**Kick-off memo: passive hand exoskeleton, right hand**

Robotics courses, exhibitions and costume builders have asked us for a passive hand exoskeleton: a wearable frame that follows all five digits as the hand spreads, opens and closes to a grip. It has no power of its own. We expect to build 20 a year, to order.

**Who it fits.** A man's right hand. It holds each digit on its first segment, so it must pass the middle joints: 21, 21, 20 and 17 mm broad from index to little finger, and 23 mm at the thumb (DIN 33402). The wrist is 175 mm round. From the wrist joint to the holding point on the middle finger is about 130 mm.

**Targets**
- Mass under 280 g, since it is worn for an hour at a time.
- A digit may press briefly on the frame with 10 N. The wrist attachment may be pulled with 30 N.
- The wearer puts it on and takes it off with the free hand and no tools.
- No metal may bear on the back of the hand.
- It is used indoors, but may lie in a parked car at 60 °C.
- Some buyers add our claws, which hang on a cross pin. Each digit needs a free 5.5 mm cross hole for one.
- A broken piece can be replaced with ordinary hand tools.

**Money.** Works cost under €300, assembly included. Tooling and jigs for the whole product may not exceed €500.

**Who makes it.** We are a small prototype workshop with a lathe, mills, saws, drill presses, a sheet-metal bench, a vacuum former, a sewing corner, and resin and filament printers. Local firms do laser cutting, powder printing, casting, moulding and tube bending, and we buy fasteners and stock from catalogues.

The designer's answer:

**Following joints that I cannot reach**

The finger's first knuckle decides the layout. Its axis lies inside the hand, with another knuckle beside it. Hinges in line with it would need a bar beside every finger, and between the middle and ring knuckles there is no gap for one. So the frame goes over the back of the hand: a plate behind the knuckles, a loop on each digit, and a linkage between them that finds its own way.

Each linkage must bend, spread and twist a little. A ball joint does that with two pieces, but a printed socket loosens as it wears. I choose a universal joint: two rear links, a block with four crossed stubs, and two front links at right angles to the rear pair. All the links can then be one flat shape, 20 in a set.

The middle finger's loop sits about 130 mm from the wrist, and the plate can carry that finger's root pin some 47 to 65 mm ahead of the wrist pin. With the pin at 55 mm, 75 mm remains. A 46 mm rear link lying level leaves 29 mm for the front link, which then drops √(46² − 29²) = 36 mm to the finger. That lifts the block over the knuckle. Straight, the chain reaches 92 mm.

The root could be a round hole. The block would then stay at one height and distance, and the loop's pin could only travel a 46 mm arc about it, while the finger carries that pin round the knuckle. The two arcs have different centres, so the chain would bind. I let each root pin slide in a slot instead. Travel is about 21, 18 and 20 mm for index, middle and ring, 10 mm for the little finger and 4 mm for the thumb. Below its throat each slot opens out, by 15° a side for the fingers and 38° for the thumb, so that a rocking pin lies on a flank and does not wedge between two edges.

**The stack that sets the widths**

Each stub is 9 mm across and carries a 1.8 mm spacer washer, a 3.6 mm link and 0.5 mm of float. A steel washer and a 3.5 x 12 tapping screw close it. The screw seats on the stub, so a tight screw still leaves the link free. The block's body is an 18 mm cube, which puts the stub ends 14.9 mm from the centre. The pilots are 12.3 mm deep at full width, which stops 2.6 mm short of the centre; with a cube under about 16 mm they would run into each other. The pins at the far ends of the links are 2 × 14.9 = 29.8 mm long, so paired links stay parallel.

The links therefore stand about 22 mm apart, round a plate only 4.6 mm thick. The root pins float along their axes and lean as well as slide. I accept that slack, because it lets the chain pitch with the finger.

For strength I take the front links pulling the block square to the rear pair with 10 N, so each rear link takes 5 N. The worst plain section is about 8 mm from the small eye, 7.2 mm wide: 5 × 38 / (7.2 × 3.6² / 6) = 12 MPa. ABS bears about 35 MPa briefly and 15 MPa for long. At the small eye only 3.2 mm of width remains beside the pin. If all the bending reached it, it would see 5 × 46 / (3.2 × 3.6² / 6) = 33 MPa, and the chamfers use up most of what is left to 35. How much does reach it depends on the play. Before release I have to broaden the eye, or show on a sample that far less arrives.

No joint has a drive. The finger moves everything, and friction is small: 10 N × 0.3 × 4.5 mm = 14 N mm at a stub, where 10 N at the end of a 50 mm finger segment gives 500 N mm. Dry plain bearings with 0.4 mm of play will do. There are no cables.

**Twenty a year, and €500 for tools**

There are eleven printed shapes. Spread over them, the tooling money is €45 each, which buys drilling jigs and no moulds. Filament printing in our own shop needs no tooling, so five different loops cost little more than five alike. PLA softens near 60 °C, so the plastic is ABS. Links lie flat, so bending runs along the layers. Loops are printed with the bore upright and the band lying down, so the beads run round them. Running bores are drilled to size, except the band's keyed hole.

The pins are different. A 3.5 mm screw in a 6 mm pin leaves 1.25 mm of wall, and a printed pin could split between layers. Steel would be stronger, but ten link pins and the wrist pin in steel add about 53 g and bring the frame and its glove to 283 g, over the limit. Acetal rod has no layers, slides well on ABS and is quickly sawn, drilled and tumbled. I open the pilots to 3 mm and countersink their mouths.

**Putting it on with one hand**

A webbing strap would suit more wrists, but it has to be threaded and pulled tight, and it resists rolling of the plate only by squeezing the wrist. I use a stiff U-shaped band, hinged to a barrel on the plate's rear edge by a long pin. Inside it is 61 mm wide and 54 mm deep below the barrel.

The pin's head is a tapping screw and washer that stay in. The other end is opened at every wearing, and a self-cut thread would wear out, so it is tapped M3 for a knurled thumb screw. Two flats key the pin in the thumb-side ear. The free hand can then tighten the screw without holding the head, and the hinge cannot unwind it.

With 30 N on the band each ear takes 15 N. The band's lowest point sees at most 15 × 27.8 = 417 N mm, or 7 MPa. With the barrel against one ear, the pin sees 15 × 13.6 = 204 N mm, or 10 MPa.

**What touches the skin**

Ten screws face the hand: one under each block and one under each root pin. Each gets a closed dome 13 mm across, bedded in epoxy on its washer. It overhangs the 11 mm washer by 1 mm, and a blade under the rim should lift it off for service. Epoxy could fill the screw's recess, so a disc of thin tape closes it before bonding; the dome leaves 0.2 mm over the head.

On bare skin the domes would glide in a grip and could rub. A thin fingerless glove, sewn in our shop and ending short of the loops, therefore comes in the box, and the wearer pulls it on first. It takes some 0.04 m² of cotton jersey at 250 g/m², which is 10 g. Neither the glove nor the tape is in the model yet.

**Assembly**

Pins take their first screw on the bench, in soft jaws. Each chain is built round its block, then its rear links are forked over the plate's edge and the root pin is pushed through eyes and slot. The order is ring, middle, index, little, thumb, so that a straight driver reaches each root screw. The wearer fits the band last.

**Against the brief**

- Mass: to be weighed. The estimate is 220 g (150 g of plastic, 70 g of screws and washers), or 230 g with the glove. Domes on the bare heads would add about 6 g; weigh the first one with the glove and whatever covers those heads get.
- Finger fit: met. The bores are 22, 22, 21, 19.5 and 24 mm, at least 1 mm over each joint.
- Wrist fit and reach: to be tested on a hand.
- Following the hand from spread to grip: to be tested. A chain is 37 mm wide over its screw heads, so neighbours crowd, and a finger has its full range only when the others are spread away.
- 10 N on a digit: to be tested, once the links' small eye is settled, which may see 33 of the 35 MPa that ABS bears briefly. Held for long, a rear link at 12 MPa has little margin below 15 MPa, and a loop may sink by about 13 mm; a brief press should give about 5 mm.
- 30 N at the wrist: to be tested. The band and pin see only 7 and 10 MPa, but I have not worked out the slotted plate, which the pull may bend across its layers. That sum is due before release.
- One hand, no tools: provided for, to be tested.
- No metal on the back of the hand: missed. The ten ends that face it are covered, but the heads on the blocks' sides and beside the loops stay bare, and may touch the hand or a neighbouring finger when a chain leans. The glove is no cure, being thin and ending short of the loops. The same domes on those twenty heads would make a chain 2 × (14.9 + 0.8 + 4.2) = 40 mm wide, where neighbours already crowd at 37 mm. I have to work out a flatter cover or a shorter stack, and with it the room that each chain has beside the next; then spread and grip must be tested with the covers on. The model below has none on these heads.
- 60 °C: ABS softens near 100 °C and acetal melts near 165 °C, so both keep their shape unloaded. The epoxy is to be tested hot, and so is the hold of the screws, since warm plastic creeps under their preload.
- Claw hole: met, 5.5 mm in every loop's head.
- Repair with hand tools: to be tested. Screws hold everything but the covers, which must be prised off and bonded again, with fresh tape over the recess.
- Cost: not costed. Printing hours, assembly and bought parts have to be added up against €300, and the drilling jigs against €500. Printing in house, one link shape, one block shape, sawn rod and catalogue screws serve it.

Other weak spots are mine to watch. The 1.25 mm pin wall is the first thing to try on a sample. The steel washers overlap the links' large eyes by only 0.5 mm a side beyond the chamfer, and play can take 0.3 mm of that; if a link slips past on the sample, the washer must be broader. The domed feet may still rub through the glove, which an hour's wear must show. The band swings only about 31° toward the palm from square before its arms meet the plate; past that it must tilt on the wrist.

The twenty bare heads, the links' small eye and the sum for the slotted plate hold up the frame's release.

design.py (build123d, millimetres) builds the pieces and their assembly, and ends with product, the parts list, where each made piece names the folder of its shop programs. Its other words: bodies: what moves as one, the first standing still; joins: how the copies of a body hold; joints: a tree, each at 0 in the pose drawn; stops: copies that meet at the end of a range; order: each copy with the way it comes from, and how far; show: about six seconds of the product at work; stands: false if it is held, hung or bolted down; yearly: how many are made in a year; spec: the ratings, loads, sizes and flows of such a product; drives: what moves each axis; tools: tool points with their payload.

FILE: design.py
"""Passive printed hand exoskeleton for a right hand: a slotted back plate on a wrist band, and five like chains of links."""

import math

from build123d import *


# ---- Bought fasteners: pan-head tapping screws ST3.5 (thread, length, head, head's height) and washers ISO 7093
# Each screw has over two diameters of full thread in the plastic, and is locked by the friction of the thread that it cuts.
SCREW = (3.5, 12, 6.6, 2.9)
WASHER_D, WASHER_T, WASHER_EDGE_R = 11, 0.8, 0.16
WASHER_BORE = 3.7  # suits ST3.5, so that the washer seats squarely on a pin's end
PILOT_D, PILOT_DEPTH, DRILL_POINT = 3, 12.3, 118  # every pilot takes an ST3.5, at 0.85 d against splitting
# the wrist's lock screw, which is undone at each wearing, has a machine thread and a black knurled head
LOCK_D, LOCK_PITCH, LOCK_LENGTH = 3, 0.5, 8  # M3
LOCK_HEAD_D, LOCK_HEAD_H, LOCK_EDGE_R, KNURL_COUNT, KNURL_DEPTH = 8, 4.5, 1, 24, 0.25

# ---- Fits
PLAY = 0.4  # on the diameter of each pivot
END_FLOAT = 0.5  # along each pivot, with its screws tight
LEAD_IN = 0.3

# ---- Link
LINK_LENGTH, LINK_T = 46, 3.6
BIG_END_R, SMALL_END_R, WAIST_R = 8.2, 4.8, 80

# ---- Knuckle block, spacer washer and screw cover
CUBE, CUBE_EDGE_R = 18, 1.5
STUB_D = 9
STUB_HOLE = STUB_D + PLAY
SPACER_D, SPACER_T = 16, 1.8
STUB_END = CUBE / 2 + SPACER_T + LINK_T + END_FLOAT  # from the block's centre; a tight screw leaves the link free
SPACER_SEAT = CUBE / 2 + END_FLOAT / 5
LINK_SEAT = STUB_END - LINK_T - END_FLOAT / 5  # a link's inner face, from the middle of its chain
# A closed dome is bonded over every screw that faces the skin. It overhangs the washer, and is as broad as the index and middle
# root pins allow; its crown runs on as far round as the pins lean, so that no edge bears on the hand
COVER_D, COVER_SHOULDER_R, COVER_LEAN = 13, 3, 30
COVER_CROWN_R = COVER_SHOULDER_R + (COVER_D / 2 - COVER_SHOULDER_R) / math.sin(math.radians(COVER_LEAN))
COVER_WELL, COVER_DEPTH, COVER_TAPER = SCREW[2] + PLAY, SCREW[3] + PLAY / 2, 1.2  # the head's pocket, with room for the epoxy

# ---- Link pin: smooth black acetal rod, which has no layers for a screw to split and slides well on ABS
PIN_D = 6
PILOT_MOUTH = 3.6  # countersunk past the thread, so that the screw starts straight and leaves the end whole
PIN_HOLE = PIN_D + PLAY
PIN_LENGTH = 2 * STUB_END

# ---- Rings: the pin along x, the finger along y
HEAD_R, BEAK_R, CROWN_R, HEAD_WAIST, HEAD_EDGE_R = 5.8, 4.8, 16, 0.8, 0.8
CLAW_HOLE = 5.5  # takes the pin of an optional claw
THRUST_D, THRUST_WIDTH = 9, PIN_LENGTH - 2 * LINK_T - END_FLOAT  # collars that the links run on
LOOP_WALL, LOOP_LENGTH, LOOP_CHAMFER = 2, 12, 0.5
SADDLE_WIDTH, SADDLE_DROP = 14, 1.5  # where the loop meets the head, below the pin
# each loop passes a man's middle joint (21, 21, 20, 17 and 23 broad, DIN 33402), so that it can be worn behind it
FINGER_BORES = {"index": 22, "middle": 22, "ring": 21, "little": 19.5, "thumb": 24}
# each head's length from pin to claw hole, and its width
HEADS = {"index": (10.4, 19), "middle": (10.4, 18.6), "ring": (10.6, 19.6), "little": (12.6, 20.6), "thumb": (10.6, 20.6)}

# ---- Back plate: x along the wrist pin, y toward the fingers
BARREL_R, BARREL_WIDTH = 5.5, 39
PLATE_T, PLATE_EDGE_R, FRONT_CHAMFER, ARCH_PITCH = 4.6, 1.6, 0.4, 4.5
RIM_TURN, RIM_RUN = 40, 18  # the outer edge's round runs on by this angle into a raised rim, which grows out of the barrel
# arches from the wrist to the knuckles: thumb edge (x, z), crown (x, z), outer edge (x, z), thickness, depth of the outer edge;
# that edge deepens again where it forms the rail of the little finger's slot
ARCHES = [
    (-BARREL_WIDTH / 2, BARREL_R, 0, BARREL_R, BARREL_WIDTH / 2, BARREL_R, 2 * BARREL_R, 2 * BARREL_R),
    (-19.5, 4, 1, 5.4, 20.5, 4.6, 10, 10),
    (-19.7, 1, 3, 5.1, 23.5, 2.6, 8.2, 8.6),
    (-21, -3, 4, 4.7, 26.6, 0, 6.4, 7.2),
    (-24.3, -6.8, 5, 4.3, 28.9, -2.2, 5.2, 6.6),
    (-26.8, -8.7, 5, 4, 30.4, -3.4, PLATE_T, 6.6),
    (-27.8, -9, 5, 4, 31.8, -3.7, PLATE_T, 7.4),
    (-27.6, -8.3, 5, 4, 33.1, -3.7, PLATE_T, 8),
    (-27, -7, 5, 4, 34.1, -3.6, PLATE_T, 8),
    (-26.2, -5.5, 5, 4.1, 34.9, -3.4, PLATE_T, 7),
    (-25.6, -4, 5, 4.4, 35.7, -3.3, PLATE_T, 5.4),
    (-25.2, -2.7, 5, 4.9, 36.8, -3.2, PLATE_T, 5),
    (-25, -1.5, 5, 5.5, 38.1, -3, PLATE_T, 5),
    (-24.5, -0.4, 5, 6.1, 39.6, -2.8, PLATE_T, 5.4),
    (-23.3, 0.8, 5, 6.6, 40.8, -2.6, PLATE_T, 5.8),
    (-20.7, 2.3, 5, 7, 41.2, -2.3, PLATE_T, 5.8),
    (-14, 4.9, 5, 7.3, 38.5, -0.8, PLATE_T, 5.8),
]
SLOT_PLAY, SLOT_END_R, SLOT_CHAMFER = 0.3, 2.2, 0.4  # on each side of the pin; at the front corners; round the three long slots
SLOT_WIDTH = PIN_D + 2 * SLOT_PLAY
# slots: rear end (x, y, z) in the middle of the wall, heading, slope, roll, length, rake of the ends
SLOTS = {
    "index": (-6.7, 38.6, -0.1, 10, 5, -5, 28, 0),
    "middle": (5.9, 43.2, 1.6, -12, 5, 14, 26, 0),
    "ring": (16.5, 42.5, 0.4, -33, -3, 19.5, 30, 0),
    "little": (18.3, 21.7, -0.6, -29, -10, 26, 19.5, 8),
    "thumb": (-14.8, 21.4, -3, -34, 14, -15, 11, 30),
}
# Below its throat each slot opens out, so that the pin can rock across it and then lies flat on a flank.
# The throat's width and height, and the flanks' angle
FINGER_THROAT, THUMB_THROAT = (SLOT_WIDTH, 1, 15), (7.6, -0.5, 38)
THROATS = {digit: THUMB_THROAT if digit == "thumb" else FINGER_THROAT for digit in SLOTS}
MOUTH_FLARE = 7  # the thumb's slot also opens out at 45 degrees toward the top

# ---- Wrist band
BAND_WIDTH, BAND_T = 16.8, 6
BAND_FLAT = 0.3  # taken off both tips of the oval, so that it lies on the printer's bed
EAR_SPACING, EAR_TOP, EAR_BOTTOM, EAR_CHAMFER = 55.6, 8.5, 7, 0.4
FLARE, FLARE_R, FLARE_LENGTH, HIP_R = 19, 5, 13, 18
# under the wrist: radius and turn of each side and corner, for a man's wrist of 175 round
SIDE_R, SIDE_TURN, CORNER_R, CORNER_TURN = 60, 16, 24, 50

# ---- Wrist pin: the same rod. A tapping screw and washer are its head and stay in; the lock screw seats on its other end
WRIST_END = (EAR_SPACING + BAND_T + END_FLOAT) / 2  # both ends, from the middle of the band; tight screws leave the ears free
# two flats key the pin in the thumb-side ear, so that one hand works the lock screw and the hinge cannot unwind it
KEY_WIDTH, KEY_LENGTH = 5, BAND_T + END_FLOAT
TAP_DRILL, TAP_MOUTH = LOCK_D - LOCK_PITCH, 3.2
TAP_DEPTH, TAP_DRILL_DEPTH = LOCK_LENGTH + 2 * LOCK_PITCH, LOCK_LENGTH + 5 * LOCK_PITCH

WRIST_HEIGHT, WRIST_SHIFT, WRIST_ANGLE = 83.3, 2.7, -37
# root pin along its slot, its lean, its float; then swing, swivel, bend and the ring's tilt
POSE = {
    "index": (6.2, 12, -4.2, -24, -12, -62, 63),
    "middle": (6.7, 22, -5.9, -33.5, 5, -60, 50),
    "ring": (13.3, 27.5, -1.1, -42, 18.5, -62, 44),
    "little": (14, 29, 0.7, -61.5, 16, -42, 46),
    "thumb": (5.9, 31, 4.8, 128, -33, -45, 24),
}
DIGITS = list(POSE)
# the directions of a block's four stubs; DOWN faces the knuckle
UP, DOWN, RIGHT, LEFT = STUBS = [Rot(0, angle, 0) for angle in (0, 180, 90, -90)]
BELOW = (Align.CENTER, Align.CENTER, Align.MAX)


def arch(y, left_x, left_z, crown_x, crown_z, right_x, right_z, thickness, depth):
    """One section of the plate across the back of the hand: a rounded edge at the thumb, and a rim at the outer edge."""

    def station(share):
        """A point of the top and the way down from it, from -1 at the thumb's edge to 1 at the outer one."""
        run, drop = (crown_x - left_x, crown_z - left_z) if share < 0 else (right_x - crown_x, crown_z - right_z)
        lean = (2 if share < 0 else 1) * drop * share / run  # the outer edge stands more upright than the thumb's
        return Vector(crown_x + run * share, crown_z - drop * share**2), -Vector(lean, 1).normalized()

    turn = RIM_TURN * min(y / RIM_RUN, 1)
    edge, down = station(1)
    out = down.rotate(Axis.Z, 90)
    foot, _ = station(1 - PLATE_EDGE_R * (1 + math.sin(math.radians(turn))) * out.X / (right_x - crown_x))
    upper = foot + down.rotate(Axis.Z, turn) * PLATE_EDGE_R
    lower = upper + down * ((edge - upper).dot(down) + depth - PLATE_EDGE_R)
    stations = [station(step / 4) for step in range(-4, 4)]
    walls = [thickness + (depth - thickness) * max(step, 0) ** 2 / 5 for step in range(-4, 3)]
    with BuildSketch(Plane.XZ.offset(-y)) as section:
        with BuildLine():
            top = Spline([point for point, _ in stations])
            under = Spline([point + inward * wall for (point, inward), wall in zip(stations, walls)])
            Spline(top @ 1, foot, tangents=(top % 1, out.rotate(Axis.Z, turn)))
            rim = RadiusArc(foot, upper + out * PLATE_EDGE_R, PLATE_EDGE_R)
            side = Line(rim @ 1, lower + out * PLATE_EDGE_R)
            heel = RadiusArc(side @ 1, lower + down * PLATE_EDGE_R, PLATE_EDGE_R)
            Spline(under @ 1, heel @ 1, tangents=(under % 1, out))
            Line(under @ 0, top @ 0)
        make_face()
        fillet(section.vertices().sort_by(Axis.X)[:2], PLATE_EDGE_R)
    return section.sketch.face()


def slot_place(digit):
    """A slot's rear end on the plate: y runs along the slot, x across it."""
    x, y, z, heading, slope, roll, _, _ = SLOTS[digit]
    return Pos(x, y, z) * Rot(0, 0, heading) * Rot(slope, 0, 0) * Rot(0, roll, 0)


def slot_plane(digit, height):
    """The middle of a slot, at a height above the middle of the wall."""
    *_, length, rake = SLOTS[digit]
    return Plane(slot_place(digit) * Pos(0, length / 2 - height * math.tan(math.radians(rake)), height))


def slot_outline(digit, height):
    """Square at the rear, rounded at the front, and wider below the throat."""
    width, throat, flank = THROATS[digit]
    wider = max(throat - height, 0) * math.tan(math.radians(flank))
    with BuildSketch(slot_plane(digit, height)) as outline:
        Rectangle(width + 2 * wider, SLOTS[digit][-2] + wider)
        fillet(outline.vertices().group_by(Axis.Y)[-1], SLOT_END_R)
    return outline.sketch.face()


def mouth_outline(rise):
    """The oval mouth of the thumb's slot, at a height above its throat."""
    width, throat, _ = THUMB_THROAT
    wider = rise - SLOT_PLAY
    with BuildSketch(slot_plane("thumb", throat + rise)) as outline:
        RectangleRounded(width + 2 * wider, SLOTS["thumb"][-2] + wider, SLOT_END_R + wider / 2)
    return outline.sketch.face()


def make_back_plate():
    arches = [arch(k * ARCH_PITCH, *row) for k, row in enumerate(ARCHES)]
    slots = [[slot_outline(digit, height) for height in (-1.5 * PLATE_T, THROATS[digit][1], 1.5 * PLATE_T)] for digit in SLOTS]
    mouth = [mouth_outline(rise) for rise in (0, MOUTH_FLARE)]
    with BuildPart() as plate:
        loft(arches)
        chamfer(plate.faces().sort_by(Axis.Y)[-1].edges(), FRONT_CHAMFER)
        # the rear edge is a barrel about the wrist pin
        with BuildSketch(Plane.XZ) as barrel:
            Rectangle(BARREL_WIDTH, BARREL_R, align=(Align.CENTER, Align.MIN))
            fillet(barrel.vertices().group_by(Axis.Y)[-1], PLATE_EDGE_R)
        revolve(axis=Axis.X, revolution_arc=180)
        with BuildSketch(Plane.YZ):
            Circle(PIN_HOLE / 2)
        extrude(amount=BARREL_WIDTH, both=True, mode=Mode.SUBTRACT)
        lead_in(BARREL_WIDTH / 2, PIN_HOLE, RIGHT, LEFT)
        # a slot for each root pin
        for outlines in (*slots, mouth):
            loft(outlines, ruled=True, mode=Mode.SUBTRACT)
        back = plate.faces().filter_by(lambda face: face.normal_at().Z > 0).sort_by(SortBy.AREA)[-1]
        chamfer(back.inner_wires().sort_by(SortBy.LENGTH)[-3:].edges(), SLOT_CHAMFER)
    return plate.part


def lead_in(distance, bore, *sides):
    """Chamfers the mouths of a bore through the origin, which face these sides at a distance from it."""
    mouth = Cone(bore / 2 - LEAD_IN, bore / 2 + 2 * LEAD_IN, 3 * LEAD_IN, mode=Mode.PRIVATE)
    for side in sides:
        add(side * Pos(0, 0, distance - LEAD_IN / 2) * mouth, mode=Mode.SUBTRACT)


def make_link():
    """A flat dog-bone on z = 0: the small eye at the origin, the large eye along y."""
    big, small = BIG_END_R + WAIST_R, SMALL_END_R + WAIST_R
    waist_y = (LINK_LENGTH**2 + small**2 - big**2) / (2 * LINK_LENGTH)
    centre, eye = Vector(math.sqrt(small**2 - waist_y**2), waist_y), Vector(0, LINK_LENGTH)
    low, high = centre * (SMALL_END_R / small), eye + (centre - eye) * (BIG_END_R / big)
    with BuildPart() as link:
        with BuildSketch():
            with BuildLine():
                waist = RadiusArc(low, high, WAIST_R)
                mirror(waist, Plane.YZ)
                ThreePointArc(low, (0, -SMALL_END_R), (-low.X, low.Y))
                ThreePointArc(high, (0, LINK_LENGTH + BIG_END_R), (-high.X, high.Y))
            make_face()
        extrude(amount=LINK_T)
        Hole(PIN_HOLE / 2)
        with Locations(eye):
            Hole(STUB_HOLE / 2)
        chamfer(link.edges().filter_by(GeomType.CIRCLE).filter_by(lambda edge: edge.is_closed), LEAD_IN)
    return link.part


def pilot(face, diameter=PILOT_D, depth=PILOT_DEPTH):
    """A drilled pilot for a screw, into a face of the piece in hand."""
    point = diameter / 2 / math.tan(math.radians(DRILL_POINT / 2))
    with Locations(face):
        Cylinder(diameter / 2, depth, align=BELOW, mode=Mode.SUBTRACT)
        with Locations((0, 0, -depth)):
            Cone(0, diameter / 2, point, align=BELOW, mode=Mode.SUBTRACT)


def make_knuckle_block():
    """The cross of a universal joint: a cube with four like stubs, so that it goes in any way round."""
    with BuildPart() as block:
        Box(CUBE, CUBE, CUBE)
        fillet(block.edges(), CUBE_EDGE_R)
        with Locations(UP, RIGHT):
            Cylinder(STUB_D / 2, 2 * STUB_END)
        ends = block.faces().filter_by(GeomType.PLANE).sort_by(SortBy.AREA)[:4]
        chamfer(ends.edges(), LEAD_IN)
        for stub in STUBS:
            pilot(stub * Pos(0, 0, STUB_END))
    return block.part


def make_spacer_washer():
    with BuildPart() as spacer:
        with BuildSketch():
            Circle(SPACER_D / 2)
        extrude(amount=SPACER_T)
        Hole(STUB_HOLE / 2)
        chamfer(spacer.edges().filter_by(GeomType.CIRCLE).group_by(SortBy.RADIUS)[0], LEAD_IN)
    return spacer.part


def pin_pilot(face, diameter=PILOT_D, depth=PILOT_DEPTH, mouth=PILOT_MOUTH):
    """The countersunk pilot in a pin's end."""
    pilot(face, diameter, depth)
    with Locations(face):
        Cone(0, mouth / 2, mouth / 2, align=BELOW, mode=Mode.SUBTRACT)


def make_link_pin():
    """A plain pin along z that takes a screw in each end."""
    with BuildPart() as rod:
        Cylinder(PIN_D / 2, PIN_LENGTH)
        chamfer(rod.edges().filter_by(GeomType.CIRCLE), LEAD_IN)
        for end in (UP, DOWN):
            pin_pilot(end * Pos(0, 0, PIN_LENGTH / 2))
    return rod.part


def make_wrist_pin():
    """Along z, with its head's pilot at the top, and its flats and the lock screw's thread at the bottom."""
    head, tip = [end * Pos(0, 0, WRIST_END) for end in (UP, DOWN)]
    with BuildPart() as rod:
        Cylinder(PIN_D / 2, 2 * WRIST_END)
        chamfer(rod.edges().filter_by(GeomType.CIRCLE), LEAD_IN)
        pin_pilot(head)
        pin_pilot(tip, TAP_DRILL, TAP_DRILL_DEPTH, TAP_MOUTH)
        with Locations(tip):
            Hole(LOCK_D / 2, TAP_DEPTH)
            with GridLocations(KEY_WIDTH + PIN_D, 0, 2, 1):
                Box(PIN_D, PIN_D, KEY_LENGTH, align=BELOW, mode=Mode.SUBTRACT)
    return rod.part


def make_screw_cover():
    """A closed dome that stands on a washer at z = 0, with a pocket for the screw's head."""
    rim, well = COVER_D / 2, COVER_WELL / 2
    with BuildPart() as cover:
        with BuildSketch(Plane.XZ):
            with BuildLine():
                pocket = Polyline((0, COVER_DEPTH), (well - COVER_TAPER, COVER_DEPTH), (well, COVER_DEPTH - COVER_TAPER), (well, LEAD_IN))
                seat = Polyline(pocket @ 1, (well + LEAD_IN, 0), (rim - LEAD_IN, 0), (rim, LEAD_IN))
                shoulder = JernArc(seat @ 1, (0, 1), COVER_SHOULDER_R, 90 - COVER_LEAN)
                crown = JernArc(shoulder @ 1, shoulder % 1, COVER_CROWN_R, COVER_LEAN)
                Line(crown @ 1, pocket @ 0)
            make_face()
        revolve(axis=Axis.Z)
    return cover.part


def head_section(reach, x, inset):
    """The side outline of a ring's head: round about the pin, a beak about the claw hole, and an arched crown."""
    rear, beak, crown = HEAD_R - inset, BEAK_R - inset, CROWN_R - inset
    along = (reach**2 + (crown - rear) ** 2 - (crown - beak) ** 2) / (2 * reach)
    centre, tip = Vector(along, -math.sqrt((crown - rear) ** 2 - along**2)), Vector(reach, 0)
    back, front = centre.normalized() * -rear, tip + (tip - centre).normalized() * beak
    down = Vector(0, -1).rotate(Axis.Z, math.degrees(math.asin((rear - beak) / reach)))
    with BuildSketch(Plane.YZ.offset(x)) as outline:
        with BuildLine():
            RadiusArc(back, front, crown)
            ThreePointArc(front, (reach + beak, 0), tip + down * beak)
            Line(tip + down * beak, down * rear)
            ThreePointArc(down * rear, (-rear, 0), back)
        make_face()
    return outline.sketch.face()


def finger_ring(digit):
    """A waisted head about the pin, with the finger's loop on a saddle below it."""
    bore, (reach, width) = FINGER_BORES[digit], HEADS[digit]
    outer = bore / 2 + LOOP_WALL
    corner = Vector(SADDLE_WIDTH / 2, bore / 2 + HEAD_R - SADDLE_DROP)
    foot = (corner.normalized() * outer).rotate(Axis.Z, -math.degrees(math.acos(outer / corner.length)))
    sections = [head_section(reach, side * width / 2, 0 if side else HEAD_WAIST) for side in (-1, 0, 1)]
    with BuildPart() as ring:
        with BuildSketch(Plane(origin=(0, -HEAD_R, -HEAD_R - bore / 2), x_dir=(1, 0, 0), z_dir=(0, -1, 0))):
            with BuildLine():
                Polyline(foot, corner, (-corner.X, corner.Y), (-foot.X, foot.Y))
                ThreePointArc(foot, (0, -outer), (-foot.X, foot.Y))
            make_face()
            Circle(bore / 2, mode=Mode.SUBTRACT)
        extrude(amount=-LOOP_LENGTH)
        chamfer(ring.faces().filter_by(Axis.Y).edges(), LOOP_CHAMFER)
        loft(sections)
        fillet(ring.faces().filter_by(Axis.X).edges(), HEAD_EDGE_R)
        with BuildSketch(Plane.YZ):
            Circle(THRUST_D / 2)
        extrude(amount=THRUST_WIDTH / 2, both=True)
        with BuildSketch(Plane.YZ):
            Circle(PIN_HOLE / 2)
            with Locations((reach, 0)):
                Circle(CLAW_HOLE / 2)
        extrude(amount=THRUST_WIDTH, both=True, mode=Mode.SUBTRACT)
        lead_in(THRUST_WIDTH / 2, PIN_HOLE, RIGHT, LEFT)
    return ring.part


def make_index_ring():
    return finger_ring("index")


def make_middle_ring():
    return finger_ring("middle")


def make_third_ring():
    return finger_ring("ring")


def make_little_ring():
    return finger_ring("little")


def make_thumb_ring():
    return finger_ring("thumb")


def keyhole(depth, wider):
    """The thumb-side ear's hole, which fits the wrist pin's flats, at a depth from the ear's inner face."""
    with BuildSketch(Plane.YZ.offset((BAND_T - EAR_SPACING) / 2 - depth)) as outline:
        Circle(PIN_HOLE / 2 + wider)
        Rectangle(2 * PIN_HOLE, KEY_WIDTH + PLAY + 2 * wider, mode=Mode.INTERSECT)
    return outline.sketch.face()


def make_wrist_band():
    """An oval bar bent to a U in the XY plane, with two straight ears; the pin lies along x through the origin."""
    key_way = [keyhole(depth, wider) for depth, wider in ((0, 1.5 * LEAD_IN), (1.5 * LEAD_IN, 0), (BAND_T + END_FLOAT, 0))]
    with BuildPart() as band:
        with BuildLine() as path:
            ear = Line((EAR_SPACING / 2, EAR_TOP), (EAR_SPACING / 2, -EAR_BOTTOM))
            knee = JernArc(ear @ 1, ear % 1, FLARE_R, FLARE)
            flare = PolarLine(knee @ 1, FLARE_LENGTH, FLARE - 90)
            hip = JernArc(flare @ 1, flare % 1, HIP_R, -FLARE)
            side = JernArc(hip @ 1, hip % 1, SIDE_R, -SIDE_TURN)
            corner = JernArc(side @ 1, side % 1, CORNER_R, -CORNER_TURN)
            mirror(about=Plane.YZ)
            TangentArc(corner @ 1, (-(corner @ 1).X, (corner @ 1).Y), tangent=corner % 1)
        with BuildSketch(Plane.XZ.offset(-EAR_TOP)):
            with Locations((EAR_SPACING / 2, 0)):
                Ellipse(BAND_T / 2, BAND_WIDTH / 2 + BAND_FLAT)
                Rectangle(2 * BAND_T, BAND_WIDTH, mode=Mode.INTERSECT)
        sweep(path=path.wire())
        chamfer(band.edges().group_by(Axis.Y)[-1], EAR_CHAMFER)
        # the pin enters by the outer ear, and its flats find the keyed hole of the thumb-side ear
        with BuildSketch(Plane.YZ):
            Circle(PIN_HOLE / 2)
        extrude(amount=EAR_SPACING, mode=Mode.SUBTRACT)
        lead_in((EAR_SPACING + BAND_T - LEAD_IN) / 2, PIN_HOLE, RIGHT)
        loft(key_way, ruled=True, mode=Mode.SUBTRACT)
    return band.part


def make_screw():
    """A pan head with a Pozidriv recess; the bearing face is at z = 0."""
    thread, length, head, height = SCREW
    with BuildPart() as screw:
        with BuildSketch(Plane.XZ):
            with BuildLine():
                rim = (head / 2, height / 2)
                Polyline((0, height), (0, -length), (thread / 10, -length), (thread / 2, 0.8 * thread - length), (thread / 2, 0), (head / 2, 0), rim)
                shoulder = JernArc(rim, (0, 1), 0.4 * height, 70)
                TangentArc((0, height), shoulder @ 1, tangent=(1, 0))
            make_face()
        revolve(axis=Axis.Z)
        # the cross, and the fine grooves between its arms
        for angle, reach, width in ((0, 0.32, 0.25), (90, 0.32, 0.25), (45, 0.26, 0.08), (135, 0.26, 0.08)):
            with BuildSketch(Plane.XZ.rotated((0, 0, angle))):
                Polygon((-reach * head, height), (0, height / 5), (reach * head, height), (0, 2 * height), align=None)
            extrude(amount=width * thread / 2, both=True, mode=Mode.SUBTRACT)
    return screw.part


def make_lock_screw():
    """A thumb screw with a straight knurl; the bearing face is at z = 0."""
    with BuildPart() as screw:
        with BuildSketch():
            Circle(LOCK_HEAD_D / 2)
        extrude(amount=LOCK_HEAD_H)
        fillet(screw.edges().sort_by(Axis.Z)[-1], LOCK_EDGE_R)
        with BuildSketch():
            with PolarLocations(LOCK_HEAD_D / 2, KNURL_COUNT):
                RegularPolygon(KNURL_DEPTH, 4)
        extrude(amount=LOCK_HEAD_H, mode=Mode.SUBTRACT)
        Cylinder(LOCK_D / 2, LOCK_LENGTH, align=BELOW)
        chamfer(screw.edges().sort_by(Axis.Z)[0], LEAD_IN)
    return screw.part


def make_washer():
    with BuildPart() as washer:
        with BuildSketch():
            Circle(WASHER_D / 2)
        extrude(amount=WASHER_T)
        fillet(washer.edges().sort_by(Axis.Z)[-1], WASHER_EDGE_R)
        Hole(WASHER_BORE / 2)
    return washer.part


# ---- Where everything lies
PLATE = Pos(0, 0, WRIST_HEIGHT)
BAND = PLATE * Pos(WRIST_SHIFT, 0, 0) * Rot(90 + WRIST_ANGLE, 0, 0)
PIVOT, ROOT, BLOCK, TIP, RING = {}, {}, {}, {}, {}
for d, (slide, lean, lift, swing, swivel, bend, tilt) in POSE.items():
    PIVOT[d] = PLATE * slot_place(d) * Pos(0, slide, 0) * Rot(lean, 0, 0)
    ROOT[d] = PIVOT[d] * Pos(0, 0, lift) * Rot(0, 0, swing)
    BLOCK[d] = ROOT[d] * Pos(0, LINK_LENGTH, 0) * Rot(0, 0, swivel)
    TIP[d] = BLOCK[d] * Rot(bend, 0, 0) * Pos(0, LINK_LENGTH, 0)
    RING[d] = TIP[d] * Rot(tilt, 0, 0)
SEAT, END, ON_WASHER = Pos(0, 0, LINK_SEAT), Pos(0, 0, STUB_END), Pos(0, 0, WASHER_T)
REAR_LINKS = [ROOT[d] * side * SEAT for d in DIGITS for side in (UP, DOWN)]
FRONT_LINKS = [TIP[d] * side * Rot(0, 0, 180) * SEAT for d in DIGITS for side in (RIGHT, LEFT)]
PINS = [ROOT[d] for d in DIGITS] + [RING[d] * RIGHT for d in DIGITS]
STUB_ENDS = [BLOCK[d] * side * END for d in DIGITS for side in (UP, RIGHT, LEFT)]
ROOT_TOPS = [ROOT[d] * END for d in DIGITS]
RING_ENDS = [RING[d] * RIGHT * side * END for d in DIGITS for side in (UP, DOWN)]
WRIST_HEAD, WRIST_LOCK = [BAND * side * Pos(0, 0, WRIST_END) for side in (RIGHT, LEFT)]
OPEN_ENDS = STUB_ENDS + ROOT_TOPS + RING_ENDS + [WRIST_HEAD]
FEET = [place[d] * DOWN * END for place in (BLOCK, ROOT) for d in DIGITS]  # the ends that face the skin
SCREWED_ENDS = OPEN_ENDS + FEET

if __name__ == "__main__":
    link, block, spacer, link_pin, cover = make_link(), make_knuckle_block(), make_spacer_washer(), make_link_pin(), make_screw_cover()
    screw, washer = make_screw(), make_washer()
    assembly = Compound(children=[
        PLATE * make_back_plate(),  # Back plate-1
        BAND * make_wrist_band(),  # Wrist band-1
        BAND * RIGHT * make_wrist_pin(),  # Wrist pin-1
        *[place * link for place in REAR_LINKS + FRONT_LINKS],  # Link
        *[BLOCK[d] * block for d in DIGITS],  # Knuckle block
        *[BLOCK[d] * side * Pos(0, 0, SPACER_SEAT) * spacer for d in DIGITS for side in STUBS],  # Spacer washer
        *[place * link_pin for place in PINS],  # Link pin
        RING["index"] * make_index_ring(),  # Index ring-1
        RING["middle"] * make_middle_ring(),  # Middle ring-1
        RING["ring"] * make_third_ring(),  # Third ring-1
        RING["little"] * make_little_ring(),  # Little ring-1
        RING["thumb"] * make_thumb_ring(),  # Thumb ring-1
        *[place * ON_WASHER * cover for place in FEET],  # Screw cover
        *[place * washer for place in SCREWED_ENDS],  # Washer
        *[place * ON_WASHER * screw for place in SCREWED_ENDS],  # Screw
        WRIST_LOCK * make_lock_screw(),  # Lock screw-1
    ])

# ---- The product
# The frame is passive: the wearer moves and holds every joint, and there are no motors, cables, boards or supply.
RING_NAMES = dict(zip(DIGITS, ("Index ring", "Middle ring", "Third ring", "Little ring", "Thumb ring")))
PRINTED = ["Back plate", "Wrist band", "Link", "Knuckle block", "Spacer washer", "Screw cover", *RING_NAMES.values()]
MATERIALS = {**dict.fromkeys(PRINTED, "ABS"), "Link pin": "acetal (POM)", "Wrist pin": "acetal (POM)"}
AXES = ("root.slide", "root.turn", "swing", "swivel", "bend", "tilt")
RANGES = {
    "index": ([-2.6, 18.6], [-20, 17], [-9, 113], [-46, 70], [-80, 204], [-108, 160]),
    "middle": ([-2.5, 15.7], [-26, 6], [-21, 63], [-65, 55], [-84, 201], [-95, 173]),
    "ring": ([-8.7, 11.8], [-53, 1.5], [-31, 27], [-76, 39], [-78, 198], [-91, 182]),
    "little": ([-9.5, 0.9], [-58, 6], [-43, 19], [-100, 68], [-101, 174], [-97, 184]),
    "thumb": ([-2.4, 1.5], [-36, 2], [-42, 27], [-46, 112], [-59, 149], [-64, 195]),
}
WRIST_RANGE = {"slide": [-4.5, 2.5], "turn": [-173, 68]}
# the chains lie close together: a finger has its whole range once its neighbours are spread away from it
INDEX_OUT, MIDDLE_OUT, LITTLE_OUT = {"index swing": 15}, {"index swing": 40, "middle swing": 25}, {"little swing": -35}
RING_FLAT = {"ring root.turn": -12}
AFTER = {
    **{f"index {axis}": INDEX_OUT for axis in ("root", "swivel", "bend")},
    **{f"middle {axis}": MIDDLE_OUT for axis in ("swivel", "bend")},
    **{f"ring {axis}": {**MIDDLE_OUT, **LITTLE_OUT} for axis in ("swivel", "bend")},
    "index swing": {"index root.slide": 15},
    "middle root": {**MIDDLE_OUT, "index root.slide": 15},
    "middle swing": {"index swing": 45, **LITTLE_OUT, "ring swing": -20, "middle root.slide": 8},
    "middle tilt": INDEX_OUT,
    "ring root": {**MIDDLE_OUT, **LITTLE_OUT, "little root.slide": -3},
    "ring swing": {**MIDDLE_OUT, **LITTLE_OUT, **RING_FLAT},
    "little swing": {**MIDDLE_OUT, **RING_FLAT, "ring swing": 18},
    "little root": {"little swing": -10},
    "little swivel": LITTLE_OUT,
}
# the chains go on in this order, each forked over the plate's edge from this side and height
WAY_ON = {"ring": (-30, -20), "middle": (45, -10), "index": (45, 0), "little": (-30, 0), "thumb": (30, -10)}
SPREAD = {"index": (2, 0, 28, -10, 20, -15), "middle": (2, -4, 18, -4, 18, -12), "ring": (0, -6, 0, -8, 18, -8), "little": (0, -6, -8, -6, 12, -10), "thumb": (0, -6, 10, 10, 22, 0)}
GRIP = {"index": (16, -12, 30, -14, -30, -40), "middle": (15, -12, 20, -6, -36, -30), "ring": (10, -22, 4, -8, -30, -25), "little": (0, -20, -4, -4, -40, -25), "thumb": (-1, -10, -15, -5, -15, -15)}
FINGERS = {d: RING[d] * Pos(0, LOOP_LENGTH / 2 - HEAD_R, -HEAD_R - FINGER_BORES[d] / 2) for d in DIGITS}
FINGER_NEWTONS, WRIST_NEWTONS = 10, 30
AT_REST = dict.fromkeys(DIGITS, (0,) * len(AXES))


def way(place):
    """The direction of a place's z axis."""
    return list(Plane(place).z_dir)


def put(copy, place, travel):
    return {"put": [copy], "from": way(place), "travel": travel}


def fasten(number):
    return [put(f"{kind}-{number}", SCREWED_ENDS[number - 1], 15) for kind in ("Washer", "Screw")]


def fasteners(*numbers):
    return [f"{kind}-{number}" for number in numbers for kind in ("Washer", "Screw")]


def headed(name, pin, number):
    """A pin takes its first screw on the bench, held in soft jaws."""
    return {"group": name, "steps": [{"put": [pin]}, *fasten(number)]}


def joint(name, on, moves, place, limits, **more):
    entry = {"name": name, "type": "hinge", "on": on, "moves": moves, "at": list(place.position), "axis": way(place), "range": limits, "after": AFTER.get(name), "holds_by": "hand", **more}
    return {key: value for key, value in entry.items() if value}


def gesture(digits, wrist, seconds):
    return {"move": {"wrist.turn": wrist, **{f"{d} {axis}": value for d in DIGITS for axis, value in zip(AXES, digits[d])}}, "seconds": seconds}


wrist_head = len(OPEN_ENDS)
# every pin and spacer washer turns freely between both its neighbours, and is listed with one of them
bodies = {"plate": ["Back plate-1"], "wrist band": ["Wrist band-1", "Wrist pin-1", *fasteners(wrist_head), "Lock screw-1"]}
joints = [joint("wrist", "plate", "wrist band", BAND * RIGHT, WRIST_RANGE, type="turn-slide")]
stops, fitting = [], {}
for i, d in enumerate(DIGITS):
    rear, front = [[f"Link-{first + 2 * i + k}" for k in (1, 2)] for first in (0, len(REAR_LINKS))]
    spacers = [f"Spacer washer-{4 * i + k}" for k in (1, 2, 3, 4)]
    block_foot, root_foot = [[*fasteners(len(OPEN_ENDS) + k), f"Screw cover-{k}"] for k in (i + 1, len(DIGITS) + i + 1)]
    cross, loop, root_pin, ring_pin = f"Knuckle block-{i + 1}", f"{RING_NAMES[d]}-1", f"Link pin-{i + 1}", f"Link pin-{len(DIGITS) + i + 1}"
    stub, root, tip = 3 * i + 1, len(STUB_ENDS) + i + 1, len(STUB_ENDS) + len(ROOT_TOPS) + 2 * i + 1
    up, down, right, left = [BLOCK[d] * side for side in STUBS]
    bodies |= {
        f"{d} root pin": [root_pin, *fasteners(root), *root_foot],
        f"{d} rear links": rear,
        f"{d} block": [cross, *spacers, *block_foot, *fasteners(stub, stub + 1, stub + 2)],
        f"{d} front links": front,
        f"{d} ring": [loop, ring_pin, *fasteners(tip, tip + 1)],
    }
    slides, leans, swings, swivels, bends, tilts = RANGES[d]
    slot = Plane(slot_place(d))
    joints += [
        # The root pin is loose in its slot, captive between links that lie far wider apart than the plate is thick. Besides sliding
        # and leaning, it floats 4 to 11 mm along its own axis and rocks 15 degrees to each side, the thumb's 36
        joint(f"{d} root", "plate", f"{d} root pin", PIVOT[d], {"slide": slides, "turn": leans}, type="turn-slide", axis=list(slot.y_dir), about=list(slot.x_dir), slack=True),
        joint(f"{d} swing", f"{d} root pin", f"{d} rear links", ROOT[d], swings),
        joint(f"{d} swivel", f"{d} rear links", f"{d} block", up, swivels),
        joint(f"{d} bend", f"{d} block", f"{d} front links", right, bends),
        joint(f"{d} tilt", f"{d} front links", f"{d} ring", RING[d] * RIGHT, tilts),
    ]
    stops += [{"joint": f"{d} root.slide", "at": end, "between": [root_pin, "Back plate-1"]} for end in slides]
    # a pin's second screw is driven while another driver holds the first
    fitting[d] = [
        headed(f"{d} tip pin", ring_pin, tip),
        headed(f"{d} slot pin", root_pin, root),
        {"group": d, "steps": [
            {"put": [cross]},
            *[put(copy, side, 10) for copy, side in zip(spacers, (up, down, right, left))],
            put(front[0], right, 10), *fasten(stub + 1),
            put(front[1], left, 10), *fasten(stub + 2),
            put(rear[0], up, 10), *fasten(stub),
            put(rear[1], down, 10), *[put(copy, down, 15) for copy in block_foot],
            put(loop, RING[d] * Rot(-90, 0, 0), 30), put(f"@{d} tip pin", right, 35), *fasten(tip + 1),
        ]},
        put(f"@{d}", ROOT[d] * Rot(0, 0, WAY_ON[d][0]) * Rot(WAY_ON[d][1] - 90, 0, 0), 70),
        put(f"@{d} slot pin", up, 35), *[put(copy, down, 15) for copy in root_foot],
    ]

product = {
    "name": "Hand exoskeleton",
    "yearly": 20,
    "pieces": {
        **{name: {"folder": name.lower().replace(" ", "_"), "material": material, "finish": "black plastic"} for name, material in MATERIALS.items()},
        "Screw": {"bought": f"TAPPING {SCREW[0]}x{SCREW[1]}"},
        "Lock screw": {
            "bought": f"knurled thumb screw M{LOCK_D} x {LOCK_LENGTH}, head {LOCK_HEAD_D} x {LOCK_HEAD_H}", "material": "stainless steel 303", "finish": "blackened steel", "grams": 2.1,
            "threads": [{"male": True, "d": LOCK_D, "pitch": LOCK_PITCH, "from": [0, 0, 0], "to": [0, 0, -LOCK_LENGTH]}],
        },
        "Washer": {"bought": f"large washer ISO7093 M{SCREW[0]}, {WASHER_D} x {WASHER_T}", "material": "mild steel", "finish": "zinc steel", "grams": 0.53},
    },
    "bodies": bodies,
    # each cover is bedded in epoxy on its washer and round the screw's head, which takes the skin's drag
    "joins": [[f"Screw cover-{k}", f"Washer-{len(OPEN_ENDS) + k}", "glue"] for k in range(1, len(FEET) + 1)],
    "joints": joints,
    "stops": stops,
    "drives": [],
    # the frame only follows the fingers, and has no payload of its own
    "tools": [{"on": f"{RING_NAMES[d]}-1", "at": list(FINGERS[d].position), "payload_kg": 0} for d in DIGITS],
    "order": [
        {"put": ["Back plate-1"]},
        *[step for d in WAY_ON for step in fitting[d]],
        headed("wrist pin", "Wrist pin-1", wrist_head),
        # The wearer does the rest with the free hand and no tool: the band goes round the wrist, the pin slides home through
        # ears and barrel, and the lock screw is run in finger-tight against the pin's end.
        put("Wrist band-1", BAND * Rot(90, 0, 0), 30),
        put("@wrist pin", WRIST_HEAD, 70),
        put("Lock screw-1", WRIST_LOCK, 10),
    ],
    "show": [gesture(SPREAD, 0, 1), gesture(GRIP, 15, 1.6), gesture(SPREAD, 0, 1.4), gesture(SPREAD, 30, 0.9), gesture(AT_REST, 0, 1.2)],
    "stands": False,
    "spec": {
        "grams": 150 + 70,
        "loads": [
            *[{"on": f"{RING_NAMES[d]}-1", "newtons": FINGER_NEWTONS, "way": way(RING[d] * DOWN)} for d in DIGITS],
            {"on": "Wrist band-1", "newtons": WRIST_NEWTONS, "way": way(BAND * Rot(90, 0, 0))},
        ],
    },
}
